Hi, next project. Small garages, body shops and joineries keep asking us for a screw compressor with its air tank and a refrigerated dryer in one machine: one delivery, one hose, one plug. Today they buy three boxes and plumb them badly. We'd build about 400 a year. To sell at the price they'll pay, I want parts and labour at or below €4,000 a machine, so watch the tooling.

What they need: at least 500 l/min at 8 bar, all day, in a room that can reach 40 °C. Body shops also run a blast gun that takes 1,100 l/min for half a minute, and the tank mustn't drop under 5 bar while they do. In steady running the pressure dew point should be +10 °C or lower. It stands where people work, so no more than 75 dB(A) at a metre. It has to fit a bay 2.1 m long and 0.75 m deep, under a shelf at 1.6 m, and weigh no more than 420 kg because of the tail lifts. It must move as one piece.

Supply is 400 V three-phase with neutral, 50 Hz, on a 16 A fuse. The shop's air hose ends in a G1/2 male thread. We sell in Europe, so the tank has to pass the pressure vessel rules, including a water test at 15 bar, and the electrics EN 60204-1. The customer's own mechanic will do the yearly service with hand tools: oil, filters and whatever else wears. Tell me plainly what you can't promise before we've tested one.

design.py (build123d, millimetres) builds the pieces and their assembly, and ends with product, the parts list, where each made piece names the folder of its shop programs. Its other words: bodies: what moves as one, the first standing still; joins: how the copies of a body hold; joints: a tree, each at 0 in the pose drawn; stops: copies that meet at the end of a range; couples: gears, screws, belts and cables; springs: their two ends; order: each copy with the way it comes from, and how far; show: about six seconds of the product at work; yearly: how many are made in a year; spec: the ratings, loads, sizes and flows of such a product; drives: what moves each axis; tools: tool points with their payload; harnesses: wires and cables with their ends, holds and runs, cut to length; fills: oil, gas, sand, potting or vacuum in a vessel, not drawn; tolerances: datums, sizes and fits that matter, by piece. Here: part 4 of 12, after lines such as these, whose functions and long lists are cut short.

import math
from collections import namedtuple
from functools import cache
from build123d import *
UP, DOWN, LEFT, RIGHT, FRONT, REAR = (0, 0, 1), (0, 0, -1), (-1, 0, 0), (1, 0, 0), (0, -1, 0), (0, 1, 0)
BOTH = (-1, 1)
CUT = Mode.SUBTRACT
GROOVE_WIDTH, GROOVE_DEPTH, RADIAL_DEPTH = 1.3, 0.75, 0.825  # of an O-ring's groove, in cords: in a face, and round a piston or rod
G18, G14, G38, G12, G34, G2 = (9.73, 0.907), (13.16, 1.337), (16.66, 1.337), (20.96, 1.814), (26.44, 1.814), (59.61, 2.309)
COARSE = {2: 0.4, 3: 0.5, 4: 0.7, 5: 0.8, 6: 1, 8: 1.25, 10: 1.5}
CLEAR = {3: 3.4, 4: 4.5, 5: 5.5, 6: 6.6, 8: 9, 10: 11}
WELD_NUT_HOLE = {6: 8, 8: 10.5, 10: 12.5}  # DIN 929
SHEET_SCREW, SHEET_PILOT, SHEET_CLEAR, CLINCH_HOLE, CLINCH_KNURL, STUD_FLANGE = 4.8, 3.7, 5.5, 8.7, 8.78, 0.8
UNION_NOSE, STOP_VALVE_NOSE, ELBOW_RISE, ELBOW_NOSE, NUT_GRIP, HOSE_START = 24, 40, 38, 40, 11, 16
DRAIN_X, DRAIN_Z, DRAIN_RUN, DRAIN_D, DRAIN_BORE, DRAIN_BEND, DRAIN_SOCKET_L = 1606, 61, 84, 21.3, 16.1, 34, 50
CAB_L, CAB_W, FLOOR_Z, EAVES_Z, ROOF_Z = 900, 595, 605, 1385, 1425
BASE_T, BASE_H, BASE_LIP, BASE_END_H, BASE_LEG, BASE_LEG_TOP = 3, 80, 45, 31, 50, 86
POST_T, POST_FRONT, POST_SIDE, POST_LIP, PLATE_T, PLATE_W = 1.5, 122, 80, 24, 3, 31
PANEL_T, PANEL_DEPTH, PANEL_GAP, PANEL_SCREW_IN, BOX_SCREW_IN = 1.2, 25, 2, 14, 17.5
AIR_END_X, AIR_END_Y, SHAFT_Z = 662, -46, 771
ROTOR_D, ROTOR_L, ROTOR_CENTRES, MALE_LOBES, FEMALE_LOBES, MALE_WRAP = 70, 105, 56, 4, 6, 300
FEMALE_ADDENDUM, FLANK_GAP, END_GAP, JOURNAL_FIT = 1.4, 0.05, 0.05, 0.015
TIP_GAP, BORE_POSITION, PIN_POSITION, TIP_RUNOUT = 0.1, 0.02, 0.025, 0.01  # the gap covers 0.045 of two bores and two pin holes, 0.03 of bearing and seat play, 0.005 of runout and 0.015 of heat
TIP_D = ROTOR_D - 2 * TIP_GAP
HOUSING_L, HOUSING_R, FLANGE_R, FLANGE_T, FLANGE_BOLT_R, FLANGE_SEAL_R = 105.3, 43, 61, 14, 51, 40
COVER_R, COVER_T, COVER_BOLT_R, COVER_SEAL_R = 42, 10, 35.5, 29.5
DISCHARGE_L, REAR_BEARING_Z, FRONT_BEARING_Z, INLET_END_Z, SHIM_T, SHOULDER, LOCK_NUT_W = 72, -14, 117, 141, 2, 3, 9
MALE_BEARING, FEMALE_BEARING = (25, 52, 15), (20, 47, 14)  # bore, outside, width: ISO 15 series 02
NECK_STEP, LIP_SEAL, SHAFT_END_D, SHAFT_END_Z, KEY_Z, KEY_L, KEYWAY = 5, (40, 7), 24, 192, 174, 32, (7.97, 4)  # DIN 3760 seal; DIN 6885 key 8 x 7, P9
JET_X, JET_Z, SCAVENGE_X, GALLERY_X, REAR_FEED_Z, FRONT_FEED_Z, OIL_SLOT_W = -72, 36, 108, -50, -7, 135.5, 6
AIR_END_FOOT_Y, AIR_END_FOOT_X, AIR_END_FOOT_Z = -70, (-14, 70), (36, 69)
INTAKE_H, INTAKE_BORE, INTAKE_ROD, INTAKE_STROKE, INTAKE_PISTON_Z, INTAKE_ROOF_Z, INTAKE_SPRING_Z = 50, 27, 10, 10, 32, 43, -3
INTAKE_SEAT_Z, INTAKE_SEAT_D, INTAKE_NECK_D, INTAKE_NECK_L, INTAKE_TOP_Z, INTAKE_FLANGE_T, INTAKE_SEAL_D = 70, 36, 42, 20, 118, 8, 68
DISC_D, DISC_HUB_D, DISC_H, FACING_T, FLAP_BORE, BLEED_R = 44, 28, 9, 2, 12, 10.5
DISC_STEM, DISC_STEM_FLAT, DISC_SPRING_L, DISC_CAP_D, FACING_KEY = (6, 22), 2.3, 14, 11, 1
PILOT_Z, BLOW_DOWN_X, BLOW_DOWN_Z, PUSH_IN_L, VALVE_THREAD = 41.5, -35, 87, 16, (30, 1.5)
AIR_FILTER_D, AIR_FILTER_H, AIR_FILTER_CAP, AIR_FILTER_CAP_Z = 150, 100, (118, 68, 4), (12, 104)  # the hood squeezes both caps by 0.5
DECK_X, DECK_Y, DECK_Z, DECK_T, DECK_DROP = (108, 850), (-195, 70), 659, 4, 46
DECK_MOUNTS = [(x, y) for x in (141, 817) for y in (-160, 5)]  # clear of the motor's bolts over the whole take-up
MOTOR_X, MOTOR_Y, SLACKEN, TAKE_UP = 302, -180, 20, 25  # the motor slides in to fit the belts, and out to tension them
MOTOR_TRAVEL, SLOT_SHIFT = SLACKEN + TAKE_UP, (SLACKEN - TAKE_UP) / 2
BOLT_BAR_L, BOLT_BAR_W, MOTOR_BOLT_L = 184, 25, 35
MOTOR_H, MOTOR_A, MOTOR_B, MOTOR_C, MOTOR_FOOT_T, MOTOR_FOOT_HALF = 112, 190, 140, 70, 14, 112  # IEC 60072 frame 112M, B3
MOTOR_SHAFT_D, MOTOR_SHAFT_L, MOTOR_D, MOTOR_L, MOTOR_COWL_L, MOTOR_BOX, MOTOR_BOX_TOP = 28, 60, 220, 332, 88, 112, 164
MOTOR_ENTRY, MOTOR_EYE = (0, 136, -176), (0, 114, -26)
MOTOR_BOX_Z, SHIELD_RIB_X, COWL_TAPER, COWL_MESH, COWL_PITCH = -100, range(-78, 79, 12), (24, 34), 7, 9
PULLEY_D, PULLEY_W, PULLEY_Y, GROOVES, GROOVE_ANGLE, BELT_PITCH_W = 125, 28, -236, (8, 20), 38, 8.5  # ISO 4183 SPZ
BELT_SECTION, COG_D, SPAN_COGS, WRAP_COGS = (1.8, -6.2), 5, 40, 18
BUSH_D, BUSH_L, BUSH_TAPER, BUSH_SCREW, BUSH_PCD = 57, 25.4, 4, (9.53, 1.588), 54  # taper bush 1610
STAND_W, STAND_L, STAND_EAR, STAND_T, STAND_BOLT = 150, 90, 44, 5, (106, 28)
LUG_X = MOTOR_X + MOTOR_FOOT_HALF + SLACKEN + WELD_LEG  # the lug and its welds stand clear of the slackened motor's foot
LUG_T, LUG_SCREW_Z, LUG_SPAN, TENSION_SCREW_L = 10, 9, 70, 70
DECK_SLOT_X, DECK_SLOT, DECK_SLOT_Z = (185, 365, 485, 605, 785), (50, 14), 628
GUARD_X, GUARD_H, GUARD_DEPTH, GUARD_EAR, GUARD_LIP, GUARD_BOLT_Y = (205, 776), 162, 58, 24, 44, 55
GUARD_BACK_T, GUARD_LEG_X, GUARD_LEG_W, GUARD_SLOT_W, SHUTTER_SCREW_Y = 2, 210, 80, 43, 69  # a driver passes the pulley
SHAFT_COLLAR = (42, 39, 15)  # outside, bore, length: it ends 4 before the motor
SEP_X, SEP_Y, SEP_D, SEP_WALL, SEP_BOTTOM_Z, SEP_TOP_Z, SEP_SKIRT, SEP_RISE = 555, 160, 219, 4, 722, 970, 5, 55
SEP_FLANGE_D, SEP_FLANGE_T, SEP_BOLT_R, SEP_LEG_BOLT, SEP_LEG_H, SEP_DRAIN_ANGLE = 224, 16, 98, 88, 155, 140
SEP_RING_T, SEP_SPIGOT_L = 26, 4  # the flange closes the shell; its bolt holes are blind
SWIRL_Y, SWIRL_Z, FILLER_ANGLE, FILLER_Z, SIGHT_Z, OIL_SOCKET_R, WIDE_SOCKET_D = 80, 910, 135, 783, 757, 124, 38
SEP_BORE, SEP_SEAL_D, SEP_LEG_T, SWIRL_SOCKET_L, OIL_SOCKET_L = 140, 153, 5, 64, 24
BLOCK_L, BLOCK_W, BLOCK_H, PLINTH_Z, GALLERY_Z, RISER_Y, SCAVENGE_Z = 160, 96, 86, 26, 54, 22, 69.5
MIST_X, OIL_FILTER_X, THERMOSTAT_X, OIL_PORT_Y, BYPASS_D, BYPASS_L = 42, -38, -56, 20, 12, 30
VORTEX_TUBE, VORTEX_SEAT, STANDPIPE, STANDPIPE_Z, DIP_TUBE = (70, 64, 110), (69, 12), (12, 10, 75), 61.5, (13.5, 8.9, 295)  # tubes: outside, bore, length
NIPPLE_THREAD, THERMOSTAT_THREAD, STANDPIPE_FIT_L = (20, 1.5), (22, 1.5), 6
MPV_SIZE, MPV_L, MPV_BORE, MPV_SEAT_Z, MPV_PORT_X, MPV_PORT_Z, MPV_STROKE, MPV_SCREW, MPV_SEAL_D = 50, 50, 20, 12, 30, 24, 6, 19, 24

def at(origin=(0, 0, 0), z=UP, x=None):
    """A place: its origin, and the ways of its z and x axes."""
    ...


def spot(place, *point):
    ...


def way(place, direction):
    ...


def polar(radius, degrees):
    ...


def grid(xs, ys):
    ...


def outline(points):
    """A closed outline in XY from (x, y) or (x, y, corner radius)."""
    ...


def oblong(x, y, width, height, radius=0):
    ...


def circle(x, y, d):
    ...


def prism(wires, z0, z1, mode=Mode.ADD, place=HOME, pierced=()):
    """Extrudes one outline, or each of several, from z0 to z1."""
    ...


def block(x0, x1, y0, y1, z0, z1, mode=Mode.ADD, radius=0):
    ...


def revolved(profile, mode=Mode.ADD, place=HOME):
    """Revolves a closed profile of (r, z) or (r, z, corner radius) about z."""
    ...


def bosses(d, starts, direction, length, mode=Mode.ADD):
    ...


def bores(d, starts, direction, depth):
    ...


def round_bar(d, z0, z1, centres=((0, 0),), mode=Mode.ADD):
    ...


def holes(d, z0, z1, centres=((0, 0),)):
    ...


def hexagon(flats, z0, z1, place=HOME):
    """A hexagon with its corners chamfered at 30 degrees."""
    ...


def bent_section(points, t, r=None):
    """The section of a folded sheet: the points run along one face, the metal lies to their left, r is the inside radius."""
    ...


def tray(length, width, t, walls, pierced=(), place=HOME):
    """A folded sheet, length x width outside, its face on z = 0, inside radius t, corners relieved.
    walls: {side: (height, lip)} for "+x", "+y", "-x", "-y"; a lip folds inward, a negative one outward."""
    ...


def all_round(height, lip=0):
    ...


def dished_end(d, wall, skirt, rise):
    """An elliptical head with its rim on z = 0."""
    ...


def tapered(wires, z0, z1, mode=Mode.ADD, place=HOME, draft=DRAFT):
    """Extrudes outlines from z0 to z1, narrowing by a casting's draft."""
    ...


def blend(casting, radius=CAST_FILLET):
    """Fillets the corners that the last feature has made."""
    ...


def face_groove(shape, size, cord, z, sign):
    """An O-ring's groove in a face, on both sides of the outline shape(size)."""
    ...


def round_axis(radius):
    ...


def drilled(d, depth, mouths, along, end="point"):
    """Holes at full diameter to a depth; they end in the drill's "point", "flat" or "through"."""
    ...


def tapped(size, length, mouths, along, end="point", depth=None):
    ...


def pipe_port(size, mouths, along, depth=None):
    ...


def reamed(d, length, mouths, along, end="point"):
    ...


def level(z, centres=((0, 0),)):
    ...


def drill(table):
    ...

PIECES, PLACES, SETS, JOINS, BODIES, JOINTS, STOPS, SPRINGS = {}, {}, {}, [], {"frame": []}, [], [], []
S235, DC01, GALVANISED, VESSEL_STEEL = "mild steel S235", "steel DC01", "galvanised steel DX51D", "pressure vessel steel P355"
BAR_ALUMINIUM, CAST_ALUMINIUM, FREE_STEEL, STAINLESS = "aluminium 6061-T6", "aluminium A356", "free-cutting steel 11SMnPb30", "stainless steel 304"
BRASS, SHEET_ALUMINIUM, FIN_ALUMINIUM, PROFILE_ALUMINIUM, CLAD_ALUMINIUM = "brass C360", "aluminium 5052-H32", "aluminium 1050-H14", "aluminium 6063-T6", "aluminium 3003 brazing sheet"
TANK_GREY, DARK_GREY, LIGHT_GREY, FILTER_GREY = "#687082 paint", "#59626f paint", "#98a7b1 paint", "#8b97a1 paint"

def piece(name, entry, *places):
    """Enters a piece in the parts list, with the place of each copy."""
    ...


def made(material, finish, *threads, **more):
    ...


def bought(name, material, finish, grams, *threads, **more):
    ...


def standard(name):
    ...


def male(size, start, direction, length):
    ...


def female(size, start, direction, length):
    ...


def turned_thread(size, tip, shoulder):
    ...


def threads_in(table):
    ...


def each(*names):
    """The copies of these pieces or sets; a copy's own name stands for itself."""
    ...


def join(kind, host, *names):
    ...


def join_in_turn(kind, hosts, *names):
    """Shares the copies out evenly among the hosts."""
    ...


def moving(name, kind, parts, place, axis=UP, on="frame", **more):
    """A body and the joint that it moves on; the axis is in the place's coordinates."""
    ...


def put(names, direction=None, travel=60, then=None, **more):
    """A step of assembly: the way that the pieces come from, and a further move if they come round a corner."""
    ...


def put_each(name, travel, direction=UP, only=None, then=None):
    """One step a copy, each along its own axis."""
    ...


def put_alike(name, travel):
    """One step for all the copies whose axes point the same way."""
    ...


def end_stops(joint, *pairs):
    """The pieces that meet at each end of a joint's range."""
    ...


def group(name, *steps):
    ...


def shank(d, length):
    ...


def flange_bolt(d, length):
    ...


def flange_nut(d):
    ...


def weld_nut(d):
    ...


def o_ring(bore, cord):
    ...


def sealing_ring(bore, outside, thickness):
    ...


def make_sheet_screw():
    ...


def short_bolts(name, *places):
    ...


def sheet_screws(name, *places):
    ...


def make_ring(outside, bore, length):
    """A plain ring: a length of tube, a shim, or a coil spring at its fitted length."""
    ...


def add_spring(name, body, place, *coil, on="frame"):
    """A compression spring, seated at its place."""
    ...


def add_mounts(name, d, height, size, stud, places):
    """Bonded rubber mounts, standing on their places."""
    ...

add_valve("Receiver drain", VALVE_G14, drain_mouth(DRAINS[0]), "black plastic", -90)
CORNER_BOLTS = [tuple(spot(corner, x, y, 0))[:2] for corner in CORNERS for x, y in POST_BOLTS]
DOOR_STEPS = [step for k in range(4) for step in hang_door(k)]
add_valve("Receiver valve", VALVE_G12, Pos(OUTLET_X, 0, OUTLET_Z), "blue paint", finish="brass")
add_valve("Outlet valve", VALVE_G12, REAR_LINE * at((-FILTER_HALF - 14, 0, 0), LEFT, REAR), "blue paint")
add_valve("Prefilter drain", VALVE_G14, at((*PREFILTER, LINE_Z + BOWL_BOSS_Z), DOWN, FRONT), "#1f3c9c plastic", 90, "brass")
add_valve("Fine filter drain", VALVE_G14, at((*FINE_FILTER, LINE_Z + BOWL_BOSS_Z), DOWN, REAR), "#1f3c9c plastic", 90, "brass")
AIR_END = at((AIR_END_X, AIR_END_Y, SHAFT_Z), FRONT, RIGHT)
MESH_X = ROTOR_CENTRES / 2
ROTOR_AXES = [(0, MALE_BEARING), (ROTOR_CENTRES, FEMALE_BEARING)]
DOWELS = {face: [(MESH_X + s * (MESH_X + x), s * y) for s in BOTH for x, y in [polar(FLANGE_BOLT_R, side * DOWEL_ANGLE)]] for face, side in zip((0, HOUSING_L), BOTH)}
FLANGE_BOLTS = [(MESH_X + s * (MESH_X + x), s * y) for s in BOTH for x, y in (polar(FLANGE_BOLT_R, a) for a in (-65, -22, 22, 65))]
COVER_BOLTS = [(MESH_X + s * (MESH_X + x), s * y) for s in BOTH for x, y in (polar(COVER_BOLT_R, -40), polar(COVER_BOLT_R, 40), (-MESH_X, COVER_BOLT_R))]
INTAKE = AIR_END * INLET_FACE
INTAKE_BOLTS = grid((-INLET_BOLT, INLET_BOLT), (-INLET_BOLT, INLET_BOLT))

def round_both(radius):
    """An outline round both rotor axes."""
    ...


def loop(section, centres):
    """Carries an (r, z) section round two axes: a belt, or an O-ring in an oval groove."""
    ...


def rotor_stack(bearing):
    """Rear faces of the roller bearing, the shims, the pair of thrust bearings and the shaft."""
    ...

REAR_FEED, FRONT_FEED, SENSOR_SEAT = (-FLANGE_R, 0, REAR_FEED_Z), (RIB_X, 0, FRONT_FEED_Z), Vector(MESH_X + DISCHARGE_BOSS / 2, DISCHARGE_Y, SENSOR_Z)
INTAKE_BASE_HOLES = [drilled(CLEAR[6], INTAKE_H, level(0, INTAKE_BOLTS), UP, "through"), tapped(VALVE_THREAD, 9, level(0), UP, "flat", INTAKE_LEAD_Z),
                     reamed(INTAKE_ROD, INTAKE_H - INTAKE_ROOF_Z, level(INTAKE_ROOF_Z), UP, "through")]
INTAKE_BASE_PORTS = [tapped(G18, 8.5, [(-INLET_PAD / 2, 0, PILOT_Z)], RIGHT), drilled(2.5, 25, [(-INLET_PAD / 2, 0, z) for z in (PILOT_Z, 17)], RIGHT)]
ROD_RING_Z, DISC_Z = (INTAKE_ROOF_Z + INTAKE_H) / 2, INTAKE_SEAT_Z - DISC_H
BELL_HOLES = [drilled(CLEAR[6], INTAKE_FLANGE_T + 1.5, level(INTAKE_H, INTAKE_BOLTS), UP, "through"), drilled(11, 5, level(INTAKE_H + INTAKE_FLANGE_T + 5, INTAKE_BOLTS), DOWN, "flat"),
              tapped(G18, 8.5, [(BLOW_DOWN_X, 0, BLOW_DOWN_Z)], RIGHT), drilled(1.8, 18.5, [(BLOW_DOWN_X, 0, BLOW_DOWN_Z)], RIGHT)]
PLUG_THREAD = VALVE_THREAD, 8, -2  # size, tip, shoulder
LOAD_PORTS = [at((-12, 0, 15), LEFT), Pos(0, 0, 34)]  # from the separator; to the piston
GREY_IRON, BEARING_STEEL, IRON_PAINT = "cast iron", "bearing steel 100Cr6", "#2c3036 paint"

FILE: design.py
piece("Gallery O-ring", o_ring(6, 2), *[AIR_END * Pos(GALLERY_X, 0, z) for z in (GROOVE_DEPTH, HOUSING_L - GROOVE_DEPTH)])
piece("Gallery jet", bought("orifice screw M6 x 6, jet 0.8", "brass", "brass", 1, male(6, 0, DOWN, 6)), AIR_END * Pos(GALLERY_X, 0, HOUSING_L - 2), AIR_END * at((GALLERY_X, 0, 2), DOWN))
piece("Gallery plug", standard("ISO4026 M5x5"), *[AIR_END * at(mouth, LEFT) * Pos(0, 0, -0.3) for mouth in (REAR_FEED, FRONT_FEED)])  # set in with thread sealant
piece("Cover O-ring", o_ring(92, 2), *[AIR_END * Pos(0, 0, z) for z in (-DISCHARGE_L - 0.76, INLET_END_Z + 0.76)])
piece("Housing screw", standard("ISO4762 M8x25"), *[AIR_END * at((x, y, z), d) for z, d in ((-FLANGE_T, DOWN), (HOUSING_L + FLANGE_T, UP)) for x, y in FLANGE_BOLTS])
piece("Cover screw", standard("ISO4762 M6x20"), *[AIR_END * at((x, y, z), d) for z, d in ((-DISCHARGE_L - COVER_T, DOWN), (INLET_END_Z + COVER_T, UP)) for x, y in COVER_BOLTS])
piece("Shaft seal", bought("compressor shaft seal 25 x 40 x 7, two PTFE lips in a stainless case, vacuum to 15 bar", "PTFE", "black plastic", 18), AIR_END * at((0, 0, INLET_END_Z + LIP_SEAL[1]), DOWN))
piece("Rotor key", bought("parallel key 8 x 7 x 32, DIN 6885 A", "steel C45", "steel", 13), AIR_END * at((0, SHAFT_END_D / 2 - 4, KEY_Z), (0, 1, 0)))
# The socket screws of air end, intake and pressure valve are set with threadlocker, and pipe threads that have no seal of their own with sealant
join("press", "Rotor housing", "Housing dowel")
join("press", "Seal cover", "Shaft seal")


def make_inner_shim(bearing):
    return make_ring(bearing[0] + 2 * SHOULDER, bearing[0] + 0.1, SHIM_T)


def make_outer_shim(bearing):
    return make_ring(bearing[1] - 0.2, bearing[1] - 2 * SHOULDER, SHIM_T)


def make_sleeve(bearing):
    return make_ring(bearing[1] - 0.1, bearing[1] - 2 * SHOULDER, DISCHARGE_L + rotor_stack(bearing)[2])


def add_rotor(name, x, bearing, pitch):
    """A rotor with a roller bearing at each end, held both ways by two thrust bearings, face to face, behind the discharge face; the inner shim sets the end gap."""
    bore, outside, width = bearing
    roller, shim, thrust, end = rotor_stack(bearing)
    axis, size = AIR_END * Pos(x, 0), f"0{bore // 5}, {bore} x {outside} x {width}"
    piece(f"{name} rotor", made("steel C45", "ground steel", turned_thread((bore, pitch), end, thrust + pitch)), axis)
    for ring, grams in (("outer", 2.3 * bore), ("inner", 2.9 * bore)):
        piece(f"{name} roller {ring}", bought(f"cylindrical roller bearing NU2{size}", BEARING_STEEL, "ground steel", round(grams)), axis * Pos(0, 0, roller), axis * Pos(0, 0, FRONT_BEARING_Z))
        piece(f"{name} thrust {ring}", bought(f"angular contact bearing 72{size}, 40 deg, for matched pairs", BEARING_STEEL, "ground steel", round(grams)),
              *[axis * at((0, 0, thrust + width), back) for back in (UP, DOWN)])
        piece(f"{name} {ring} shim", made("steel C45", "ground steel"), axis * Pos(0, 0, shim))
    piece(f"{name} sleeve", made(S235, "steel"), axis * Pos(0, 0, -DISCHARGE_L))
    piece(f"{name} lock nut", bought(f"slotted lock nut with locking insert KMK{bore // 5}, M{bore} x {pitch}", "steel", "steel", 30, female((bore, pitch), 0, UP, LOCK_NUT_W)), axis * at((0, 0, thrust), DOWN))
    join("press", f"{name} rotor", f"{name} roller inner", f"{name} thrust inner")
    join("press", "Discharge housing", f"{name} roller outer-1", f"{name} thrust outer")  # push fits in H7, clamped by the sleeve, which is ground to suit
    join("press", "Inlet cover", f"{name} roller outer-2")  # a push fit in H7, kept in by the spigot
    moving(f"{name.lower()} rotor", "hinge", [f"{name} {part}" for part in ("rotor", "roller inner", "thrust inner", "inner shim", "lock nut")], axis)
    return [put([f"{name} roller outer-2", f"{name} roller inner-2"], FRONT, 90), put([f"{name} roller outer-1", f"{name} roller inner-1"], REAR), put([f"{name} inner shim", f"{name} outer shim"], REAR),
            *[put([f"{name} thrust outer-{k}", f"{name} thrust inner-{k}"], REAR) for k in (1, 2)], put(f"{name} lock nut", REAR, 30), put(f"{name} sleeve", REAR, 30)]


BEARING_STEPS = add_rotor("Male", *ROTOR_AXES[0], 1.5) + add_rotor("Female", *ROTOR_AXES[1], 1)
join("press", "Male rotor", "Rotor key")

AIR_FILTER, FILTER_SEAT = "air filter 1 m3/min with paper element, neck 42", INTAKE * Pos(0, 0, INTAKE_TOP_Z)
piece("Discharge sensor", bought("temperature sensor Pt100, G1/8, probe 5 x 18", STAINLESS, "steel", 30, male(G18, 0, DOWN, 8)), AIR_END * at(SENSOR_SEAT, RIGHT))
piece("Intake base", made(BAR_ALUMINIUM, "aluminium", *threads_in(INTAKE_BASE_HOLES + INTAKE_BASE_PORTS)), INTAKE)
piece("Intake bell", made(CAST_ALUMINIUM, "aluminium", *threads_in(BELL_HOLES)), INTAKE)
piece("Intake O-ring", o_ring(INTAKE_SEAL_D - 2, 2), *[INTAKE * Pos(0, 0, z) for z in (GROOVE_DEPTH, INTAKE_H - GROOVE_DEPTH)])
piece("Intake piston", made(BRASS, "brass"), INTAKE)
piece("Intake piston ring", o_ring(23.5, 2), INTAKE * Pos(0, 0, INTAKE_PISTON_Z + 4))
piece("Intake rod ring", o_ring(9.5, 2), INTAKE * Pos(0, 0, ROD_RING_Z))
piece("Intake disc", made(BAR_ALUMINIUM, "aluminium"), INTAKE * Pos(0, 0, DISC_Z))
piece("Disc facing", made("rubber FKM", "black rubber"), INTAKE * Pos(0, 0, INTAKE_SEAT_Z - FACING_T))
piece("Bleed flap", made("rubber FKM", "black rubber"), INTAKE * Pos(0, 0, DISC_Z + 2))
piece("Intake plug", made(BRASS, "brass", turned_thread(*PLUG_THREAD)), INTAKE)
piece("Intake plug ring", sealing_ring(30, 36, 2), INTAKE * Pos(0, 0, PLUG_THREAD[2]))
piece("Intake screw", standard("ISO4762 M6x70"), *[INTAKE * Pos(x, y, INTAKE_H + INTAKE_FLANGE_T) for x, y in INTAKE_BOLTS])
LOAD_SOLENOID = INTAKE * at((BLOW_DOWN_X, 0, BLOW_DOWN_Z), LEFT, FRONT)
piece("Load solenoid", bought("solenoid valve 4/2, G1/8, 24 V AC 8 W, 10 bar", "brass", "black plastic", 160, male(G18, 0, DOWN, 8), *[female(G18, p.position, way(p, DOWN), 7) for p in LOAD_PORTS]), LOAD_SOLENOID)
piece("Air filter bowl", bought(AIR_FILTER, "pp", "black plastic", 90), FILTER_SEAT)
piece("Air filter element", bought(AIR_FILTER, "paper", "yellow", 130), FILTER_SEAT)
piece("Air filter seal", bought(AIR_FILTER, "rubber PU", "black rubber", 25), *[FILTER_SEAT * Pos(0, 0, z) for z in AIR_FILTER_CAP_Z])
piece("Air filter hood", bought(AIR_FILTER, "pp", "black plastic", 160), FILTER_SEAT)
piece("Hose clip", bought("worm drive hose clip 40 to 60, 9 wide", STAINLESS, "steel", 22), FILTER_SEAT * Pos(0, 0, -10))
add_spring("Intake spring", "intake valve", INTAKE * Pos(0, 0, INTAKE_SPRING_Z), 2.5, 22.5, INTAKE_PISTON_Z - INTAKE_SPRING_Z, 50, 5.5)  # 136 N keep the disc shut against a suction of 102
add_spring("Intake check spring", "intake disc", INTAKE * Pos(0, 0, DISC_Z + DISC_STEM[1]), 0.4, 5.4, DISC_SPRING_L, 32, 22, on="intake valve")  # 0.75 N seat a disc of 0.3 N; it opens at 5 mbar
join("overmould", "Intake disc", "Disc facing")
join("clamp", "Air filter bowl", "Hose clip")
join("press", "Intake bell", "Air filter bowl")  # its neck slips on, and the clip draws it tight
moving("intake valve", "slide", ["Intake piston", "Intake piston ring"], INTAKE, DOWN, range=[0, INTAKE_STROKE])
moving("intake disc", "slide", ["Intake disc", "Disc facing", "Bleed flap"], INTAKE, on="intake valve", range=[0, INTAKE_STROKE], after={"intake valve": INTAKE_STROKE}, holds_by="load")
end_stops("intake valve", ("Disc facing", "Intake bell"), ("Intake piston", "Intake plug"))
end_stops("intake disc", ("Intake disc", "Intake piston"), ("Disc facing", "Intake bell"))


def located_bores(face, into, bore_z, round_holes=1, more_bores=(), ends=()):
    """The sizes that set the rotors' gaps, from a joint face: both bores, the round pin holes, further bores and the far ends."""
    pins = [[x, y, face + 4 * into] for x, y in DOWELS[face][:round_holes]]
    points = [list(point) for point in (*[[x, 0, bore_z] for x, _ in ROTOR_AXES], *pins, *more_bores)]
    rounds = [{"at": point, "size": "H7", "position": PIN_POSITION if point[1] else BORE_POSITION, "ra": 0.8} for point in points]  # only the pins lie off the rotors' plane
    return {"general": "ISO 2768-mK", "datums": [[MESH_X, -FLANGE_BOLT_R, face], *pins, [ROTOR_CENTRES, 0, bore_z]][:3], "features": rounds + [{"at": list(end), "place": 0.03} for end in ends]}


def located_necks(bearing, tip_z):
    """A rotor's rear neck, its tips and the length of its body, from the discharge end: the inlet end keeps a gap of 0.17 at least. tip_z: where a tip points to +x."""
    r, neck = (bearing[0] + JOURNAL_FIT) / 2, (bearing[0] + NECK_STEP) / 2
    return {"general": "ISO 2768-mK", "datums": [[neck + 2, 0, END_GAP], [r, 0, REAR_BEARING_Z - 7]],
            "features": [{"at": [neck, 0, -2.5], "size": "h7", "position": 0.025, "ra": 0.8}, {"at": [neck + 2, 0, END_GAP + ROTOR_L], "place": 0.03},
                         {"at": [TIP_D / 2, 0, tip_z], "size": "h6", "position": TIP_RUNOUT, "ra": 0.8}]}


TOLERANCES = {
    "Rotor housing": located_bores(0, 1, 10, 2, level(HOUSING_L - 4, DOWELS[HOUSING_L]), [(MESH_X, -FLANGE_BOLT_R, HOUSING_L)]),
    "Discharge housing": located_bores(0, -1, REAR_BEARING_Z - 7, 1, [(x, 0, -2.5) for x, _ in ROTOR_AXES]),
    "Inlet cover": located_bores(HOUSING_L, 1, FRONT_BEARING_Z + 7),
    "Male rotor": located_necks(MALE_BEARING, 31.5), "Female rotor": located_necks(FEMALE_BEARING, 12),
}
AIR_END_STEPS = [
    group("intake piston", put("Intake piston"), put("Intake piston ring", UP, 15)),
    group("intake disc", put("Intake disc"), put("Disc facing", UP, 10), put("Bleed flap", DOWN, 10)),
    group("intake", put("Intake base"), put("Intake rod ring", UP, 15), put("@intake piston", DOWN, 90), put("Intake spring", DOWN), put("Intake plug ring", DOWN, 20), put("Intake plug", DOWN),
          put("Intake check spring", UP, 20), put("@intake disc", UP, 45), put("Intake O-ring-1", DOWN, 20), put("Intake O-ring-2", UP), put("Intake bell", UP), put("Load solenoid", LEFT, 20)),
    group("air filter", put("Air filter bowl"), put("Hose clip", DOWN, 30)),
    group("seal cover", put("Seal cover"), put("Shaft seal", REAR, 30)),
    group("rotor pair", put("Male rotor"), put("Female rotor", FRONT, 110, (80, 0, 0), lead=-360 * ROTOR_L * FEMALE_LOBES / (MALE_WRAP * MALE_LOBES), at=list(spot(AIR_END, ROTOR_CENTRES, 0, 0)))),
    group("air end", put("Rotor housing"), *put_each("Gallery jet", 20), put(["Housing dowel-1", "Housing dowel-2", "Housing O-ring-1", "Gallery O-ring-1"], REAR, 20),
          put(["Housing dowel-3", "Housing dowel-4", "Housing O-ring-2", "Gallery O-ring-2"], FRONT, 20),
          put("Discharge housing", REAR), put("@rotor pair", FRONT, 190), put("Inlet cover", FRONT, 100), *put_alike("Housing screw", 60), *BEARING_STEPS,
          put("Cover O-ring-1", REAR, 20), put("End cover", REAR, 20), put("Cover O-ring-2", FRONT, 80), put("@seal cover", FRONT, 80), *put_alike("Cover screw", 30),
          put("Gallery plug", LEFT, 20), put("Rotor key", UP, 20), put("Discharge sensor", RIGHT, 30), put("@intake", UP), put("Intake screw", UP, 80)),
]


# ---------------------------------------------------------------- Drive

MOTOR = at((MOTOR_X, MOTOR_Y, SHAFT_Z), FRONT, RIGHT)
MOTOR_FEET = grid([MOTOR_X + s * MOTOR_A / 2 for s in BOTH], (MOTOR_Y + MOTOR_C, MOTOR_Y + MOTOR_C + MOTOR_B))
STAND = Pos(AIR_END_X + MESH_X, AIR_END_Y - sum(AIR_END_FOOT_Z) / 2, DECK_Z)
AIR_END_FEET = [(AIR_END_X + x, AIR_END_Y - z) for x, z in grid(AIR_END_FOOT_X, AIR_END_FOOT_Z)]
STAND_BOLTS = [spot(STAND, a * STAND_BOLT[0], b * STAND_BOLT[1], 0) for a, b in grid(BOTH, BOTH)]
GUARD_L, GUARD_BACK = GUARD_X[1] - GUARD_X[0], at((sum(GUARD_X) / 2, DECK_Y[0], SHAFT_Z), FRONT, RIGHT)
EAR_BOLTS, LIP_BOLTS = [grid([x], (-GUARD_BOLT_Y, GUARD_BOLT_Y)) for x in (-(GUARD_L + GUARD_EAR) / 2, (GUARD_L + GUARD_EAR) / 2 - GUARD_LIP)]
GUARD_LIP_Z = GUARD_BACK_T + GUARD_DEPTH - PANEL_T
GUARD_FEET = [(a * GUARD_LEG_X + b * (GUARD_LEG_W / 2 - 15), DECK_SLOT_Z - SHAFT_Z) for a, b in grid(BOTH, BOTH)]
SHUTTER_X = MOTOR_X - sum(GUARD_X) / 2
SHUTTER_SCREWS = [(SHUTTER_X, s * SHUTTER_SCREW_Y) for s in BOTH]
LUG_HOLE = [tapped(8, LUG_T, level(LUG_T), DOWN, "through")]
BUSH_HOLES = [polar(BUSH_PCD / 2, 90 * k) for k in range(3)]  # the middle one is for jacking the bush out
PULLEYS = [at((x, PULLEY_Y, SHAFT_Z), REAR, LEFT) for x in (MOTOR_X, AIR_END_X)]


def make_drive_deck():
    """Its origin is on the top face, over the cabinet's origin."""
    with BuildPart() as deck:
        tray(DECK_X[1] - DECK_X[0], DECK_Y[1] - DECK_Y[0], DECK_T, all_round(DECK_DROP), place=at((sum(DECK_X) / 2, sum(DECK_Y) / 2, 0), DOWN))
        holes(CLEAR[10], -DECK_T, 0, DECK_MOUNTS)
        bores(WELD_NUT_HOLE[10], [(p.X, p.Y, 0) for p in STAND_BOLTS], DOWN, DECK_T)
        prism([oblong(x + SLOT_SHIFT, y, MOTOR_TRAVEL + CLEAR[10], CLEAR[10], CLEAR[10] / 2) for x, y in MOTOR_FEET], -DECK_T, 0, CUT)
        prism([oblong(x, DECK_SLOT_Z - DECK_Z, *DECK_SLOT, DECK_SLOT[1] / 2) for x in DECK_SLOT_X], -DECK_Y[1], -DECK_Y[0], CUT, Plane.XZ.location)
        bores(WELD_NUT_HOLE[6], [spot(GUARD_BACK, x, y, 0) - (0, 0, DECK_Z) for x, y in GUARD_FEET], REAR, DECK_T)
    return deck.part


def make_bolt_bar():
    """It slides under the deck with two of the motor's bolts welded in; with the nuts off it stands on the floor, the bolts still in their slots."""
    half, drop = BOLT_BAR_L / 2, DECK_T - DECK_DROP
    with BuildPart() as bar:
        prism(bent_section([(half, drop), (half, 0), (-half, 0), (-half, drop)], DECK_T), -BOLT_BAR_W / 2, BOLT_BAR_W / 2, place=Plane.YZ.location)
        holes(10.2, -DECK_T, 0, [(0, s * MOTOR_B / 2) for s in BOTH])
    return bar.part


def make_weld_bolt(d, length):
    with BuildPart() as bolt:
        round_bar(2 * d, 0, 0.4 * d)
        shank(d, length)
    return bolt.part


def make_air_end_stand():
    high, half = SHAFT_Z + AIR_END_FOOT_Y - DECK_Z - STAND_T, STAND_W / 2 - STAND_T
    side = [(half, high), (half, 0), (STAND_W / 2 + STAND_EAR, 0)]
    with BuildPart() as stand:
        prism(bent_section([(-x, z) for x, z in side[::-1]] + side, STAND_T), -STAND_L / 2, STAND_L / 2, place=Plane.XZ.location)
        holes(CLEAR[10], high, high + STAND_T, [(x - STAND.position.X, y - STAND.position.Y) for x, y in AIR_END_FEET])
        prism([oblong(a * STAND_BOLT[0], b * STAND_BOLT[1], 12, 18, 6) for a, b in grid(BOTH, BOTH)], 0, STAND_T, CUT)  # slots to bring the pulleys in line
    return stand.part


def make_tension_lug():
    with BuildPart() as lug:
        half = [(LUG_SPAN / 2 - 17, 1 - LUG_SCREW_Z), (LUG_SPAN / 2 - 15, -LUG_SCREW_Z), (LUG_SPAN / 2, -LUG_SCREW_Z), (LUG_SPAN / 2, 2, 5), (12, 14, 10)]  # welded at its two feet, away from the thread
        prism(outline(half + [(-x, *rest) for x, *rest in half[::-1]]), 0, LUG_T)
        drill(LUG_HOLE)
    return lug.part


def make_motor_housing():
    """The shaft's shoulder is z = 0."""
    r, back, middle, box = MOTOR_D / 2, MOTOR_COWL_L - MOTOR_L, -MOTOR_C - MOTOR_B / 2, at((0, 0, MOTOR_BOX_Z), (0, 1, 0))
    fins = [polar(radius, 10 * k + turn) for k in range(36) for radius, turn in ((r - 13, -1.5), (r, -0.8), (r, 0.8), (r - 13, 1.5))]
    with BuildPart() as housing:
        prism(outline(fins), back, -40)
        revolved([(0, -1), (44, -1), (44, -11), (r - 9, -11, 6), (r - 5, -40), (0, -40)])
        for s in BOTH:
            foot = [(57, -MOTOR_H), (MOTOR_FOOT_HALF, -MOTOR_H), (MOTOR_FOOT_HALF, MOTOR_FOOT_T - MOTOR_H), (75, MOTOR_FOOT_T - MOTOR_H), (75, -55), (57, -55)]
            prism(outline([(s * x, y) for x, y in foot]), middle - 88, middle + 88)
        prism([oblong(x, 0, 4, 2 * math.sqrt((r - 20)**2 - x**2), 2) for x in SHIELD_RIB_X], -12, -5)
        for k in range(4):  # the end shield's bolts
            round_bar(18, -52, -22, [polar(r - 2, 45 + 90 * k)])
            hexagon(10, -22, -18, Pos(*polar(r, 45 + 90 * k)))
        prism(oblong(0, 0, MOTOR_BOX - 6, MOTOR_BOX - 6, 8), 75, MOTOR_BOX_TOP, place=box)
        prism(oblong(0, 0, MOTOR_BOX, MOTOR_BOX, 10), MOTOR_BOX_TOP - 12, MOTOR_BOX_TOP - 4, place=box)  # the lid's rim
        add([box * Pos(x, y, MOTOR_BOX_TOP) * make_sheet_screw() for x, y in grid(*[(12 - MOTOR_BOX / 2, MOTOR_BOX / 2 - 12)] * 2)])
        block(-r - 1, 16 - r, -19, 19, middle - 30, middle + 30)  # pad of the rating plate
        bosses(26, [MOTOR_ENTRY], UP, 30)  # cable entry
        bosses(22, [MOTOR_EYE], FRONT, 20)
        bores(8, [MOTOR_EYE], FRONT, 15)
        bores(12, [(s * MOTOR_A / 2, -MOTOR_H, middle + t * MOTOR_B / 2) for s, t in grid(BOTH, BOTH)], (0, 1, 0), MOTOR_FOOT_T)
        holes(MOTOR_SHAFT_D + 0.1, back, 0)
        holes(98, middle - 56, middle + 56)
    return housing.part


def make_eye_bolt():
    with BuildPart() as eye:  # DIN 580 M8
        revolved([(0, 0), (10, 0), (10, 3), (6, 7), (0, 7)])
        with Locations(Pos(0, 0, 18) * Rot(90, 0, 90)):
            Torus(14, 4)
        shank(8, 13)
    return eye.part


def make_motor_cowl():
    r, end, rim, knee = MOTOR_D / 2, MOTOR_D / 2 - COWL_TAPER[0], MOTOR_COWL_L - MOTOR_L, COWL_TAPER[1] - MOTOR_L
    mesh = [(x, y) for x, y in grid(*[[COWL_PITCH * k for k in range(-8, 9)]] * 2) if math.hypot(x, y) < end - 10 and max(abs(x), abs(y)) > 2 * COWL_PITCH]
    with BuildPart() as cowl:
        revolved([(0, -MOTOR_L), (end, -MOTOR_L, 5), (r, knee, 12), (r, rim), (r - 1.5, rim), (r - 1.5, knee + 0.5, 10.5), (end - 0.8, 1.5 - MOTOR_L, 3.5), (0, 1.5 - MOTOR_L)])
        prism([oblong(x, y, COWL_MESH, COWL_MESH) for x, y in mesh], -MOTOR_L, 1.5 - MOTOR_L, CUT)
        for k in range(3):  # screw heads
            revolved([(0, -0.5), (4.5, -0.5), (4.5, 3, 2), (0, 3)], place=Rot(0, 0, 90 + 120 * k) * at((r, 0, rim - 10), RIGHT))
    return cowl.part


def make_motor_shaft():
    middle = -MOTOR_C - MOTOR_B / 2
    with BuildPart() as shaft:
        round_bar(MOTOR_SHAFT_D, 22 - MOTOR_L, MOTOR_SHAFT_L)
        chamfer(shaft.edges().group_by(Axis.Z)[-1], 1.4)
        block(-4, 4, 0, MOTOR_SHAFT_D / 2 + 3, 5, MOTOR_SHAFT_L - 5)  # key
        round_bar(97, middle - 53, middle + 53)  # rotor
        prism(outline([polar(radius, 45 * k + turn) for k in range(8) for radius, turn in ((22, -4), (80, -1), (80, 1), (22, 4))]), 26 - MOTOR_L, 62 - MOTOR_L)  # fan
    return shaft.part


def wedge_section(top, bottom, z=0):
    """The flanks of groove and belt, from above the pitch line to below it."""
    slope = math.tan(math.radians(GROOVE_ANGLE / 2))
    return [(PULLEY_D / 2 + h, z + s * (BELT_PITCH_W / 2 + h * slope)) for h, s in ((top, -1), (bottom, -1), (bottom, 1), (top, 1))]


def bush_radius(z):
    return BUSH_D / 2 - z * math.tan(math.radians(BUSH_TAPER))


def make_pulley():
    rim = PULLEY_D / 2 + 2
    with BuildPart() as pulley:
        revolved([(bush_radius(0), 0), (rim, 0), *[p for z in GROOVES for p in wedge_section(2, -9, z)], (rim, PULLEY_W), (bush_radius(PULLEY_W), PULLEY_W)])
        holes(BUSH_SCREW[0], 0, 19, BUSH_HOLES)
    return pulley.part


def make_taper_bush(bore):
    with BuildPart() as bush:
        revolved([(bore / 2, 0), (bush_radius(0), 0), (bush_radius(BUSH_L), BUSH_L), (bore / 2, BUSH_L)])
        block(-4, 4, 0, bore / 2 + 3.3, 0, BUSH_L, CUT)
        block(-0.75, 0.75, -BUSH_D, 0, 0, BUSH_L, CUT)
        holes(BUSH_SCREW[0], 0, 19, BUSH_HOLES)
    return bush.part


def make_bush_screw():
    with BuildPart() as screw:
        round_bar(BUSH_SCREW[0], 0, 16)
        prism(outline([polar(2.9, 60 * k) for k in range(6)]), 0, 5, CUT)
    return screw.part


def make_belt():
    span, inside = AIR_END_X - MOTOR_X, PULLEY_D / 2 + BELT_SECTION[1]
    cogs = [(span * (k + 1) / SPAN_COGS, inside) for k in range(SPAN_COGS)] + [polar(inside, 90 + 180 * k / WRAP_COGS) for k in range(WRAP_COGS)]
    with BuildPart() as belt:
        loop(Face(outline(wedge_section(*BELT_SECTION))), span)
        holes(COG_D, -BELT_PITCH_W, BELT_PITCH_W, cogs + [(span - x, -y) for x, y in cogs])
    return belt.part


def make_belt_guard():
    """It is open at the air end, so that it slides out from behind the post and comes off through the front door."""
    slots = [oblong(20 * i, 35 * s, 6, 56, 3) for i in range(-12, 12) for s in BOTH]
    with BuildPart() as guard:
        tray(GUARD_L, GUARD_H, PANEL_T, {"+y": (GUARD_DEPTH, 0), "-y": (GUARD_DEPTH, 0), "-x": (GUARD_DEPTH, -GUARD_EAR)}, slots)
        holes(7.5, 0, GUARD_DEPTH, EAR_BOLTS + LIP_BOLTS)
    return guard.part


def make_guard_back():
    """It stands on two legs before the deck, round the motor's shaft and the seal cover; its folded end closes the guard."""
    end, inside = GUARD_L / 2, GUARD_H / 2 - 2 * PANEL_T - 0.6
    fold, edge, low, toe = end - 2 * GUARD_BACK_T, GUARD_L / 2 + GUARD_EAR, -GUARD_H / 2 - 2, DECK_SLOT_Z - SHAFT_Z - 12
    half = [(GUARD_LEG_X - GUARD_LEG_W / 2, low), (GUARD_LEG_X - GUARD_LEG_W / 2, toe), (GUARD_LEG_X + GUARD_LEG_W / 2, toe), (GUARD_LEG_X + GUARD_LEG_W / 2, low)]
    corners = [*half, (fold, low), (fold, -low), (-edge, -low), (-edge, low), *[(-x, y) for x, y in half[::-1]]]
    openings = [oblong(SHUTTER_X + SLOT_SHIFT, 0, GUARD_SLOT_W + MOTOR_TRAVEL, GUARD_SLOT_W, GUARD_SLOT_W / 2), Pos(AIR_END_X - sum(GUARD_X) / 2, 0) * round_both(COVER_R + 3)]
    with BuildPart() as back:
        prism(outline([(x, y, 4) for x, y in corners]), 0, GUARD_BACK_T, pierced=openings)
        prism(bent_section([(fold, 0), (end, 0), (end, GUARD_LIP_Z), (end - GUARD_LIP, GUARD_LIP_Z)], GUARD_BACK_T), -inside, inside, place=Plane.XZ.location)
        holes(7.5, 0, GUARD_BACK_T, GUARD_FEET)
        holes(CLINCH_HOLE, 0, GUARD_BACK_T, EAR_BOLTS)
        holes(CLINCH_HOLE, GUARD_LIP_Z - GUARD_BACK_T, GUARD_LIP_Z, LIP_BOLTS)
        holes(SHEET_PILOT + 0.3, 0, GUARD_BACK_T, SHUTTER_SCREWS)
    return back.part


def make_guard_shutter():
    """It shuts the shaft's slot, carries the collar round the shaft, and is shifted with the motor."""
    slots = [oblong(-SLOT_SHIFT, y, MOTOR_TRAVEL + SHEET_CLEAR, SHEET_CLEAR, SHEET_CLEAR / 2) for _, y in SHUTTER_SCREWS]
    with BuildPart() as shutter:
        prism(oblong(0, 0, GUARD_SLOT_W + 2 * MOTOR_TRAVEL + 3, 2 * SHUTTER_SCREW_Y + 18, 5), 0, PANEL_T, pierced=[circle(0, 0, SHAFT_COLLAR[0] + 0.2), *slots])
    return shutter.part


MAIN_MOTOR = "three-phase motor 4 kW, 2890 rpm, 400 V in delta, six terminals, IEC frame 112M on feet, IP55"
LUG = at((LUG_X, MOTOR_Y + MOTOR_C, DECK_Z + LUG_SCREW_Z), RIGHT)
piece("Drive deck", made(S235, DARK_GREY), Pos(0, 0, DECK_Z))

piece("Small weld nut", weld_nut(6), *[at((x, y, z), d) for z, d in ((FLOOR_Z - BASE_T, DOWN), (EAVES_Z + PLATE_T, UP)) for x, y in CORNER_BOLTS],
      *[GUARD_BACK * at((x, y, -DECK_T), DOWN) for x, y in GUARD_FEET])
FLOOR_NUTS, EAVES_NUTS, DECK_NUTS = [each("Small weld nut")[k * len(CORNER_BOLTS):][:len(CORNER_BOLTS)] for k in range(3)]
piece("Air end stand", made(S235, DARK_GREY), STAND)
piece("Stand bolt", flange_bolt(10, 25), *[Pos(p + (0, 0, STAND_T)) for p in STAND_BOLTS])
piece("Stand nut", weld_nut(10), *[at(p - (0, 0, DECK_T), DOWN) for p in STAND_BOLTS])
piece("Tension lug", made(S235, DARK_GREY, *threads_in(LUG_HOLE)), LUG)
piece("Tension screw", standard(f"ISO4017 M8x{TENSION_SCREW_L}"), LUG * Pos(0, 0, MOTOR_X + MOTOR_FOOT_HALF + TENSION_SCREW_L - LUG_X))
piece("Tension nut", standard("ISO4032 M8"), LUG * Pos(0, 0, LUG_T))
add_mounts("Deck mount", 50, DECK_Z - DECK_T - FLOOR_Z, 10, 28, [Pos(x, y, FLOOR_Z) for x, y in DECK_MOUNTS])
piece("Deck mount nut", flange_nut(10), *[at((x, y, z), d) for z, d in ((FLOOR_Z - BASE_T, DOWN), (DECK_Z, UP)) for x, y in DECK_MOUNTS])
piece("Motor housing", bought(MAIN_MOTOR, "aluminium", "black paint", 19720, female(8, MOTOR_EYE, FRONT, 15)), MOTOR)
piece("Motor eye", bought("eye bolt DIN580 M8, 140 kg, steel C15E, zinc-plated", "steel", "zinc steel", 50, male(8, 0, DOWN, 13)), MOTOR * at(MOTOR_EYE, REAR))
piece("Motor cowl", bought(MAIN_MOTOR, "mild steel", "black paint", 870), MOTOR)
piece("Motor shaft", bought(MAIN_MOTOR, "steel C45", "steel", 8410), MOTOR)
piece("Bolt bar", made(S235, DARK_GREY), *[Pos(x, y + MOTOR_B / 2, DECK_Z - DECK_T) for x, y in MOTOR_FEET[::2]])
piece("Motor bolt", bought(f"projection weld bolt M10 x {MOTOR_BOLT_L}, class 8.8, DIN 34817", "steel, class 8.8", "steel", 30, male(10, -COARSE[10], DOWN, MOTOR_BOLT_L - COARSE[10])),
      *[at((x, y, DECK_Z - 2 * DECK_T), DOWN) for x, y in MOTOR_FEET])
piece("Motor nut", flange_nut(10), *[Pos(x, y, DECK_Z + MOTOR_FOOT_T) for x, y in MOTOR_FEET])
piece("Air end bolt", flange_bolt(10, 20), *[at((x, y, SHAFT_Z + AIR_END_FOOT_Y - STAND_T), DOWN) for x, y in AIR_END_FEET])
piece("Pulley", bought("V-pulley for taper bush 1610, SPZ 125 x 2", "cast iron", "blackened steel", 2100, *[female(BUSH_SCREW, (s * BUSH_PCD / 2, 0, 0), UP, 19) for s in BOTH]), *PULLEYS)
piece("Motor bush", bought("taper bush 1610, bore 28", "cast iron", "blackened steel", 299), PULLEYS[0])
piece("Rotor bush", bought("taper bush 1610, bore 24", "cast iron", "blackened steel", 328), PULLEYS[1])
piece("Bush screw", bought("grub screw 3/8 BSW x 16", "steel", "blackened steel", 7, male(BUSH_SCREW, 0, UP, 16)), *[p * Pos(s * BUSH_PCD / 2, 0, 3) for p in PULLEYS for s in BOTH])
piece("Belt", bought("cogged wedge belt XPZ 1112", "rubber", "black rubber", 75, flexible=True), *[MOTOR * Pos(0, 0, MOTOR_Y - PULLEY_Y - z) for z in GROOVES])
piece("Belt guard", made(DC01, "#e0b020 paint"), GUARD_BACK * at((0, 0, GUARD_BACK_T + GUARD_DEPTH), DOWN, RIGHT))
piece("Guard back", made(DC01, "#e0b020 paint"), GUARD_BACK)
piece("Guard shutter", made(DC01, "#e0b020 paint"), GUARD_BACK * Pos(SHUTTER_X, 0, GUARD_BACK_T))
piece("Guard collar", made(S235, "#e0b020 paint"), GUARD_BACK * at((SHUTTER_X, 0, GUARD_BACK_T + PANEL_T), DOWN))
sheet_screws("Shutter screw", *[GUARD_BACK * Pos(p) for p in level(GUARD_BACK_T + PANEL_T, SHUTTER_SCREWS)])
piece("Guard nut", standard("CLINCH M6"), *[GUARD_BACK * at(p, DOWN) for p in level(0, EAR_BOLTS) + level(GUARD_LIP_Z - GUARD_BACK_T, LIP_BOLTS)])
short_bolts("Guard bolt", *[GUARD_BACK * Pos(p) for p in level(GUARD_BACK_T, GUARD_FEET) + level(GUARD_BACK_T + PANEL_T, EAR_BOLTS) + level(GUARD_LIP_Z + PANEL_T, LIP_BOLTS)])

join("weld", "Drive deck", "Tension lug", "Stand nut", *DECK_NUTS)
join_in_turn("weld", each("Bolt bar"), "Motor bolt")
join("weld", "Guard shutter", "Guard collar")
join("weld", "Cabinet base", *FLOOR_NUTS)
join_in_turn("weld", each("Roof corner plate"), *EAVES_NUTS)
join("press", "Guard back", "Guard nut")
join("press", "Motor bush", "Motor shaft", "Pulley-1")  # both bushes slip on, and their screws draw the cone tight
join("press", "Rotor bush", "Male rotor", "Pulley-2")
moving("motor", "hinge", ["Motor shaft", "Motor bush", "Pulley-1", "Bush screw-1", "Bush screw-2"], MOTOR)
BODIES["male rotor"] += each("Rotor key", "Rotor bush", "Pulley-2", "Bush screw-3", "Bush screw-4")

DRIVE_STEPS = [
    *[group(f"bolt bar {k + 1}", put(bar), put(each("Motor bolt")[2 * k:2 * k + 2], DOWN)) for k, bar in enumerate(each("Bolt bar"))],
    group("guard shutter", put("Guard shutter"), put("Guard collar", REAR, 20)),
    group("air end on stand", put("@air end"), put("Air end stand", DOWN), put("Air end bolt", DOWN)), group("guard back", put("Guard back"), put("Guard nut", REAR, 10)),
]
DRIVE_STEPS += [group(
    "drive", put("Drive deck"), put(DECK_NUTS, REAR, 10, (0, 0, -40)), put("Stand nut", DOWN), put(["Tension lug", "Earth stud-4"], UP), put("@bolt bar 1", DOWN, 80), put("@bolt bar 2", DOWN, 80),
    put(["Motor housing", "Motor cowl", "Motor shaft"], UP), put("Motor eye", UP, 30),
    put(["Motor nut-1", "Motor nut-2"], UP, 14, (-60, 0, 0)), put(["Motor nut-3", "Motor nut-4"], UP, 14, (60, 0, 0)), put("@air end on stand", UP),
    put("Stand bolt", UP, 30), put("@guard back", FRONT), put(each("Guard bolt")[:4], FRONT, 30), put("@guard shutter", FRONT, 70), put("Shutter screw", FRONT, 30),
    put("Pulley", FRONT), put(["Motor bush", "Rotor bush"], FRONT), put("Bush screw", FRONT, 30), put("Belt", in_place="wound"),  # laid on with the motor slid back in its slots
    put("Tension nut", UP), put("Tension screw", RIGHT, 70), put("@air filter", UP))]


# ---------------------------------------------------------------- Oil separator

SEPARATOR, SEP_HEAD = Pos(SEP_X, SEP_Y, 0), Pos(SEP_X, SEP_Y, SEP_TOP_Z)
SEP_HEAD_BOLTS = [polar(SEP_BOLT_R, 60 * k) for k in range(6)]
SWIRL_MOUTH = at((AIR_END_X + MESH_X - ELBOW_RISE - SEP_X, SWIRL_Y, SWIRL_Z), RIGHT, DOWN)
OIL_MOUTHS = [at((*polar(OIL_SOCKET_R, a), z), (*polar(1, a), 0), UP) for a, z in ((FILLER_ANGLE, FILLER_Z), (FILLER_ANGLE - 90, SIGHT_Z))]
# Ports of the head: to the cooler, from the cooler, to the air end; pressure valve; thermostat
OIL_PORTS = [at((-BLOCK_L / 2, OIL_PORT_Y, GALLERY_Z), LEFT), at((-BLOCK_L / 2, -OIL_PORT_Y, GALLERY_Z), LEFT), at((OIL_FILTER_X, -BLOCK_W / 2, GALLERY_Z), FRONT)]
MPV_PORT, THERMOSTAT_PORT = at((MIST_X, -BLOCK_W / 2, GALLERY_Z), FRONT, UP), at((THERMOSTAT_X, BLOCK_W / 2, GALLERY_Z), REAR)
PILOT_PORT, SCAVENGE_PORT = at((BLOCK_L / 2, -RISER_Y, GALLERY_Z), RIGHT), at((BLOCK_L / 2, 0, SCAVENGE_Z), RIGHT)
MPV_SCREWS = grid((-MPV_SCREW, MPV_SCREW), (-MPV_SCREW, MPV_SCREW))
MIST_SEAT, FILTER_SPOT, RELIEF_MOUTH, DIP_MOUTH = [(MIST_X, 0, BLOCK_H)], [(OIL_FILTER_X, 0, BLOCK_H)], [(BLOCK_L / 2, RISER_Y, GALLERY_Z)], [(THERMOSTAT_X, OIL_PORT_Y, 0)]
HEAD_SPOT_FACES = drilled(23, 5, level(SEP_FLANGE_T + 5, SEP_HEAD_BOLTS), DOWN, "flat")
HEAD_HOLES = [
    drilled(CLEAR[10], SEP_FLANGE_T + 1.5, level(0, SEP_HEAD_BOLTS), UP, "through"),
    # Wet air: from the cored dome past the safety valve, and up into the element
    pipe_port(G12, RELIEF_MOUTH, LEFT), drilled(14, BLOCK_L / 2 - 8, RELIEF_MOUTH, LEFT), drilled(13, BLOCK_H - GALLERY_Z, [(MIST_X, RISER_Y, BLOCK_H)], DOWN),
    # Clean air: down the standpipe to the minimum pressure valve and the pilot line
    tapped(NIPPLE_THREAD, 13, MIST_SEAT + FILTER_SPOT, DOWN, "flat", 18.5), reamed(STANDPIPE[0] - 0.2, BLOCK_H - STANDPIPE_Z, MIST_SEAT, DOWN), drilled(11, BLOCK_H - GALLERY_Z, MIST_SEAT, DOWN),
    drilled(13, BLOCK_W / 2 + 6, [MPV_PORT.position], REAR), tapped(5, 11, [spot(MPV_PORT, x, y, 0) for x, y in MPV_SCREWS], REAR),
    pipe_port(G18, [PILOT_PORT.position, SCAVENGE_PORT.position], LEFT), drilled(3.3, BLOCK_L / 2 - MIST_X - 5, [PILOT_PORT.position, SCAVENGE_PORT.position], LEFT),  # the scavenge line drains the room round the standpipe
    # Oil: up the dip tube to the thermostat, through the cooler or the bypass, then through the filter to the air end
    tapped(G14, 12, DIP_MOUTH, UP), drilled(9, GALLERY_Z, DIP_MOUTH, UP),
    tapped(THERMOSTAT_THREAD, 12, [THERMOSTAT_PORT.position], FRONT, "flat", BLOCK_W / 2), drilled(BYPASS_D, BLOCK_W / 2 + BYPASS_L, [THERMOSTAT_PORT.position], FRONT, "flat"),
    pipe_port(G38, [p.position for p in OIL_PORTS[:2]], RIGHT, 15), drilled(10, BLOCK_L / 2 + THERMOSTAT_X, [p.position for p in OIL_PORTS[:2]], RIGHT),
    drilled(9, BLOCK_H - GALLERY_Z, [(THERMOSTAT_X, 4 - OIL_PORT_Y, BLOCK_H)], DOWN), drilled(11, BLOCK_H - GALLERY_Z + 6, FILTER_SPOT, DOWN),
    pipe_port(G38, [OIL_PORTS[2].position], REAR), drilled(10, BLOCK_W / 2, [OIL_PORTS[2].position], REAR)]
FLANGE_HOLES = [tapped(10, 16, level(0, SEP_HEAD_BOLTS), DOWN, depth=19)]
MPV, THERMOSTAT = SEP_HEAD * MPV_PORT, SEP_HEAD * at((THERMOSTAT_X, 0, GALLERY_Z), REAR)


def make_separator_shell():
    with BuildPart() as shell:
        prism(circle(0, 0, SEP_D), SEP_BOTTOM_Z, SEP_TOP_Z - SEP_RING_T + SEP_SPIGOT_L, pierced=[circle(0, 0, SEP_D - 2 * SEP_WALL)])
        for mouth, depth in ((SWIRL_MOUTH, 70), *[(m, 30) for m in OIL_MOUTHS]):
            prism(circle(0, 0, WIDE_SOCKET_D + 0.2), -depth, 0, CUT, mouth)
    return shell.part


def make_separator_bottom():
    with BuildPart() as bottom:
        dished_end(SEP_D, SEP_WALL, SEP_SKIRT, SEP_RISE)
        holes(DRAIN_D + 0.2, 0, SEP_D)
    return bottom.part


def make_separator_flange():
    with BuildPart() as flange:
        round_bar(SEP_FLANGE_D, SEP_SPIGOT_L - SEP_RING_T, 0)
        round_bar(SEP_D - 2 * SEP_WALL - 0.6, -SEP_RING_T, 0)
        holes(SEP_BORE, -SEP_RING_T, 0)
        drill(FLANGE_HOLES)
        face_groove(round_axis, SEP_SEAL_D / 2, 3, 0, -1)
    return flange.part


def make_leg(height, foot, width, t, hole, centres):
    """An angle with its back at x = 0."""
    with BuildPart() as leg:
        prism(bent_section([(0, height), (0, 0), (foot, 0)], t), -width / 2, width / 2, place=Plane.XZ.location)
        holes(hole, 0, t, centres)
    return leg.part


def make_separator_leg():
    """Its foot points under the vessel."""
    return make_leg(SEP_LEG_H, 38, 50, SEP_LEG_T, CLEAR[8], [(SEP_D / 2 + SEP_LEG_T - SEP_LEG_BOLT, 0)])


def separator_head_casting():
    """It parts under the flange."""
    with BuildPart() as casting:
        tapered(circle(0, 0, SEP_FLANGE_D), 0, SEP_FLANGE_T + 1.5)
        tapered(oblong(0, 0, BLOCK_L + 9, BLOCK_W + 9, 14), 0, BLOCK_H)
        blend(casting, 5)
    return casting.part


def separator_dome():
    """The cored room over the vortex tube."""
    with BuildPart() as core:
        tapered(oblong(0, 0, 38, 58, 14), 0, GALLERY_Z + 12)
        fillet(core.edges().group_by(Axis.Z)[-1], 5)
    return core.part


def make_separator_head():
    r, depth = VORTEX_SEAT[0] / 2, VORTEX_SEAT[1]
    with BuildPart() as head:
        add(separator_head_casting())
        add(separator_dome(), mode=CUT)
        prism(circle(0, 0, SEP_FLANGE_D), PLINTH_Z, BLOCK_H, CUT, pierced=[oblong(0, 0, BLOCK_L, BLOCK_W)])
        revolved([(0, 0), (r + 1, 0), (r, 1), (r, depth), (0, depth)], CUT)
        drill([*HEAD_HOLES, HEAD_SPOT_FACES])
    return head.part
